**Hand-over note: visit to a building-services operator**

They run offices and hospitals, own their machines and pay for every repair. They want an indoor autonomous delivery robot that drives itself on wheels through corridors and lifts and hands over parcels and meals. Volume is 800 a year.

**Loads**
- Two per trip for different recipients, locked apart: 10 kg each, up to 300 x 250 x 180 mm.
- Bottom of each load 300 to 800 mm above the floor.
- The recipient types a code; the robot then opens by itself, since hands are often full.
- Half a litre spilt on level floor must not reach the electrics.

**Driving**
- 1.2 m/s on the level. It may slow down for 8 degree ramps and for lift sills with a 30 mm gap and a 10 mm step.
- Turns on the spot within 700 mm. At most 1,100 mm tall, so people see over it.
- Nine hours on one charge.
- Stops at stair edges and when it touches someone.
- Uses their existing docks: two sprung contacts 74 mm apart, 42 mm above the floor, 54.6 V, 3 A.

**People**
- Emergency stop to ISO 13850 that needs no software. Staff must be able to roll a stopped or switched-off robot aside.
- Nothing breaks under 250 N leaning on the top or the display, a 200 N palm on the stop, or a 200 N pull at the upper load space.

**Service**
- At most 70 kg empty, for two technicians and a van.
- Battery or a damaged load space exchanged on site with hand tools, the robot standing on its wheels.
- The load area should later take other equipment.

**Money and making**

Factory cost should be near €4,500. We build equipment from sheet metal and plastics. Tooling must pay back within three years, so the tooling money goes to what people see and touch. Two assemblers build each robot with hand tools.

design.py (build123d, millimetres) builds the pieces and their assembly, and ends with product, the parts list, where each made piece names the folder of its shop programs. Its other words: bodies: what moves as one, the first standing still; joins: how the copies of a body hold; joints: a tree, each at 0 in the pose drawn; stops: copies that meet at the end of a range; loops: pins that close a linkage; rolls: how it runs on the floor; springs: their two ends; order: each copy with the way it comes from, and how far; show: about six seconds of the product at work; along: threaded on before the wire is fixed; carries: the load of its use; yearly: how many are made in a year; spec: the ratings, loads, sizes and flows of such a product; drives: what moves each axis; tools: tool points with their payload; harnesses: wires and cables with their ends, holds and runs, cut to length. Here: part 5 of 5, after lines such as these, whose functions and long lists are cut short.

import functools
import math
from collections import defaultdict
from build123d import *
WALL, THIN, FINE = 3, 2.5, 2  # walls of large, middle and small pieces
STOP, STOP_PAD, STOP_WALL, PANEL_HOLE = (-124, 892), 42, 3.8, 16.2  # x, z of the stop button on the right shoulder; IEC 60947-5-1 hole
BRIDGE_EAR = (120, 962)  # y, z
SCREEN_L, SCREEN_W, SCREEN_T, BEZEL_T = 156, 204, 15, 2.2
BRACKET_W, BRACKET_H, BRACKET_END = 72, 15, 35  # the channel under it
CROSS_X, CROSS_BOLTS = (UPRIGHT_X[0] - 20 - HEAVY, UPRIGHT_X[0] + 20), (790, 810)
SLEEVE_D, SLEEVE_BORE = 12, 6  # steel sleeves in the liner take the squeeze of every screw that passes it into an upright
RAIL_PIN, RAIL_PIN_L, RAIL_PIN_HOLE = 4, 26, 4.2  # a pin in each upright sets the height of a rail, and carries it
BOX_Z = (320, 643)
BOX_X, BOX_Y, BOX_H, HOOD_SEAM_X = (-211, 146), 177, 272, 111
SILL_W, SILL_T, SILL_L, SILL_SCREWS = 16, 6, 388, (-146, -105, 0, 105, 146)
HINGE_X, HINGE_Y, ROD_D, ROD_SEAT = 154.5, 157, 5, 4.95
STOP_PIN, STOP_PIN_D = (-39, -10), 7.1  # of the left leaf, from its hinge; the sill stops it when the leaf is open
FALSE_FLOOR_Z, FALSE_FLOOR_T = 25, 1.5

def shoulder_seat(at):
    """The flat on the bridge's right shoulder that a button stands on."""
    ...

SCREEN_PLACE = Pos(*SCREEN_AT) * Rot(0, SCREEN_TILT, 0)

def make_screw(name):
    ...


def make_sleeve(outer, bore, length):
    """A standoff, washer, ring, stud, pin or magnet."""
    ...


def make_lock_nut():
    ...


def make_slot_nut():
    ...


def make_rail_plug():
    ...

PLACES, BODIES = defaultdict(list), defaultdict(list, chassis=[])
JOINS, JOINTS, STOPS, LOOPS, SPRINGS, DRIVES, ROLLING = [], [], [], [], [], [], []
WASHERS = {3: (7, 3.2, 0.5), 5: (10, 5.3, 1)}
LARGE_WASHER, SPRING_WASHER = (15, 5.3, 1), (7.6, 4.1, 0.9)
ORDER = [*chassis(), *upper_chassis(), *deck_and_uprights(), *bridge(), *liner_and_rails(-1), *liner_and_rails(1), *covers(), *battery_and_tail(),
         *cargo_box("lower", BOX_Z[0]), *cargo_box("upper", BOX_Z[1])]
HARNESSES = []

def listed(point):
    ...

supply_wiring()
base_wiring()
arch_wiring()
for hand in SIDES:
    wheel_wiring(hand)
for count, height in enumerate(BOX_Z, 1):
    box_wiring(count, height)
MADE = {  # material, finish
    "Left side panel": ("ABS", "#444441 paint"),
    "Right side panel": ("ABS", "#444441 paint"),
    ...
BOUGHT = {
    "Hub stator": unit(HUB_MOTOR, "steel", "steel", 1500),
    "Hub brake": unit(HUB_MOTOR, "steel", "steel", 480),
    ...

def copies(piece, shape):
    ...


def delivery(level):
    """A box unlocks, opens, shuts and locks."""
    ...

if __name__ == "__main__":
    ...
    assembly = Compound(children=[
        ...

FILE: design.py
        *copies("Washer M3", make_sleeve(*WASHERS[3])),  # Washer M3
        *copies("Washer M5", make_sleeve(*WASHERS[5])),  # Washer M5
        *copies("Large washer M5", make_sleeve(*LARGE_WASHER)),  # Large washer M5
        *copies("Spring washer M4", make_sleeve(*SPRING_WASHER)),  # Spring washer M4
        *copies("Stud M3x12", make_sleeve(3, 0, 12)),  # Stud M3x12
        *copies("Lock nut M3", make_lock_nut()),  # Lock nut M3
        *copies("Rail plug", make_rail_plug()),  # Rail plug
        *copies("Slot nut", make_slot_nut()),  # Slot nut
        *copies("Liner sleeve", make_sleeve(SLEEVE_D, SLEEVE_BORE, WALL)),  # Liner sleeve
        *copies("Rail pin", make_sleeve(RAIL_PIN, 2.4, RAIL_PIN_L)),  # Rail pin
        *copies("Magnet", make_sleeve(6, 0, 8)),  # Magnet
        *copies("Standoff M3x6", make_sleeve(4.2, 3, 6)),  # Standoff M3x6
        *copies("Standoff M3x8", make_sleeve(4.2, 3, 8)),  # Standoff M3x8
        *copies("Standoff M3x25", make_sleeve(4.2, 3, FALSE_FLOOR_Z)),  # Standoff M3x25
        *copies("Standoff M4x8", make_sleeve(STOP_PIN_D, 4, 8)),  # Standoff M4x8
        *copies("Standoff M4x12", make_sleeve(7.1, 4, 12)),  # Standoff M4x12
        *copies("Screw M3x6", make_screw("Screw M3x6")),  # Screw M3x6
        *copies("Screw M3x8", make_screw("Screw M3x8")),  # Screw M3x8
        *copies("Screw M3x12", make_screw("Screw M3x12")),  # Screw M3x12
        *copies("Screw M3x20", make_screw("Screw M3x20")),  # Screw M3x20
        *copies("Screw M4x6", make_screw("Screw M4x6")),  # Screw M4x6
        *copies("Screw M4x8", make_screw("Screw M4x8")),  # Screw M4x8
        *copies("Screw M4x10", make_screw("Screw M4x10")),  # Screw M4x10
        *copies("Screw M4x12", make_screw("Screw M4x12")),  # Screw M4x12
        *copies("Screw M4x16", make_screw("Screw M4x16")),  # Screw M4x16
        *copies("Screw M5x8", make_screw("Screw M5x8")),  # Screw M5x8
        *copies("Screw M5x10", make_screw("Screw M5x10")),  # Screw M5x10
        *copies("Screw M5x12", make_screw("Screw M5x12")),  # Screw M5x12
        *copies("Screw M5x16", make_screw("Screw M5x16")),  # Screw M5x16
        *copies("Screw M5x20", make_screw("Screw M5x20")),  # Screw M5x20
        *copies("Screw M6x12", make_screw("Screw M6x12")),  # Screw M6x12
        *copies("Screw M6x16", make_screw("Screw M6x16")),  # Screw M6x16
        *copies("Cap screw M4x12", make_screw("Cap screw M4x12")),  # Cap screw M4x12
        *copies("Cap screw M6x35", make_screw("Cap screw M6x35")),  # Cap screw M6x35
        *copies("Tapping screw 2.9x9.5", make_screw("Tapping screw 2.9x9.5")),  # Tapping screw 2.9x9.5
        *copies("Tapping screw 2.2x6.5", make_screw("Tapping screw 2.2x6.5")),  # Tapping screw 2.2x6.5
        *copies("Cap screw M5x8", make_screw("Cap screw M5x8")),  # Cap screw M5x8
        *copies("Tapping screw 3.5x9.5", make_screw("Tapping screw 3.5x9.5")),  # Tapping screw 3.5x9.5
        *copies("Tapping screw 3.5x13", make_screw("Tapping screw 3.5x13")),  # Tapping screw 3.5x13
    ])

product = {
    "name": "Indoor delivery robot",
    "yearly": 800,
    "pieces": {name: {"folder": name.lower().replace(" ", "_"), "material": material, "finish": finish} for name, (material, finish) in MADE.items()} | BOUGHT,
    "bodies": dict(BODIES),
    "joins": JOINS,
    "joints": JOINTS,
    "stops": STOPS,
    "loops": LOOPS,
    "springs": SPRINGS,
    "drives": DRIVES,
    "rolls": {"along": [-1, 0, 0], "wheels": ROLLING},
    "tools": [{"on": f"False floor-{k + 1}", "at": [sum(BOX_X) / 2, 0, z + FALSE_FLOOR_Z + FALSE_FLOOR_T], "payload_kg": 10} for k, z in enumerate(BOX_Z)],
    "carries": [{"on": [f"False floor-{k}"], "newtons": 100} for k in (1, 2)],
    "harnesses": HARNESSES,
    "order": ORDER,
    "show": [{"move": {"roll": -700}, "seconds": 2},
             *delivery("upper"), *delivery("lower"),
             {"move": {"roll": -630} | {name: 180 for name in BODIES if name.endswith("swivel")}, "seconds": 0.5},
             {"move": {"roll": 0}, "seconds": 2.2}],
    "spec": {"size": [555, None, 990], "grams": 57000, "volts": 48, "watts": 64, "run_hours": 9,
             "loads": [{"on": "Stop button body-1", "newtons": 200, "way": listed(-shoulder_seat(STOP).z_dir), "at": listed(shoulder_seat(STOP).origin)},  # a palm
                       {"on": "Front crossmember-1", "newtons": 250, "way": [0, 0, -1], "at": [CROSS_X[0], 0, BRIDGE_EAR[1]]},  # a hand leans on the bridge
                       {"on": "Screen bracket-1", "newtons": 250, "way": [0, 0, -1], "at": listed((SCREEN_PLACE * Pos(BRACKET_END, 0, -SCREEN_T)).position)},  # or on the screen
                       {"on": "Sill-2", "newtons": 200, "way": [1, 0, 0], "at": [HINGE_X, 0, BOX_Z[1] + SILL_T]}]},  # a hand pulls at a box
}
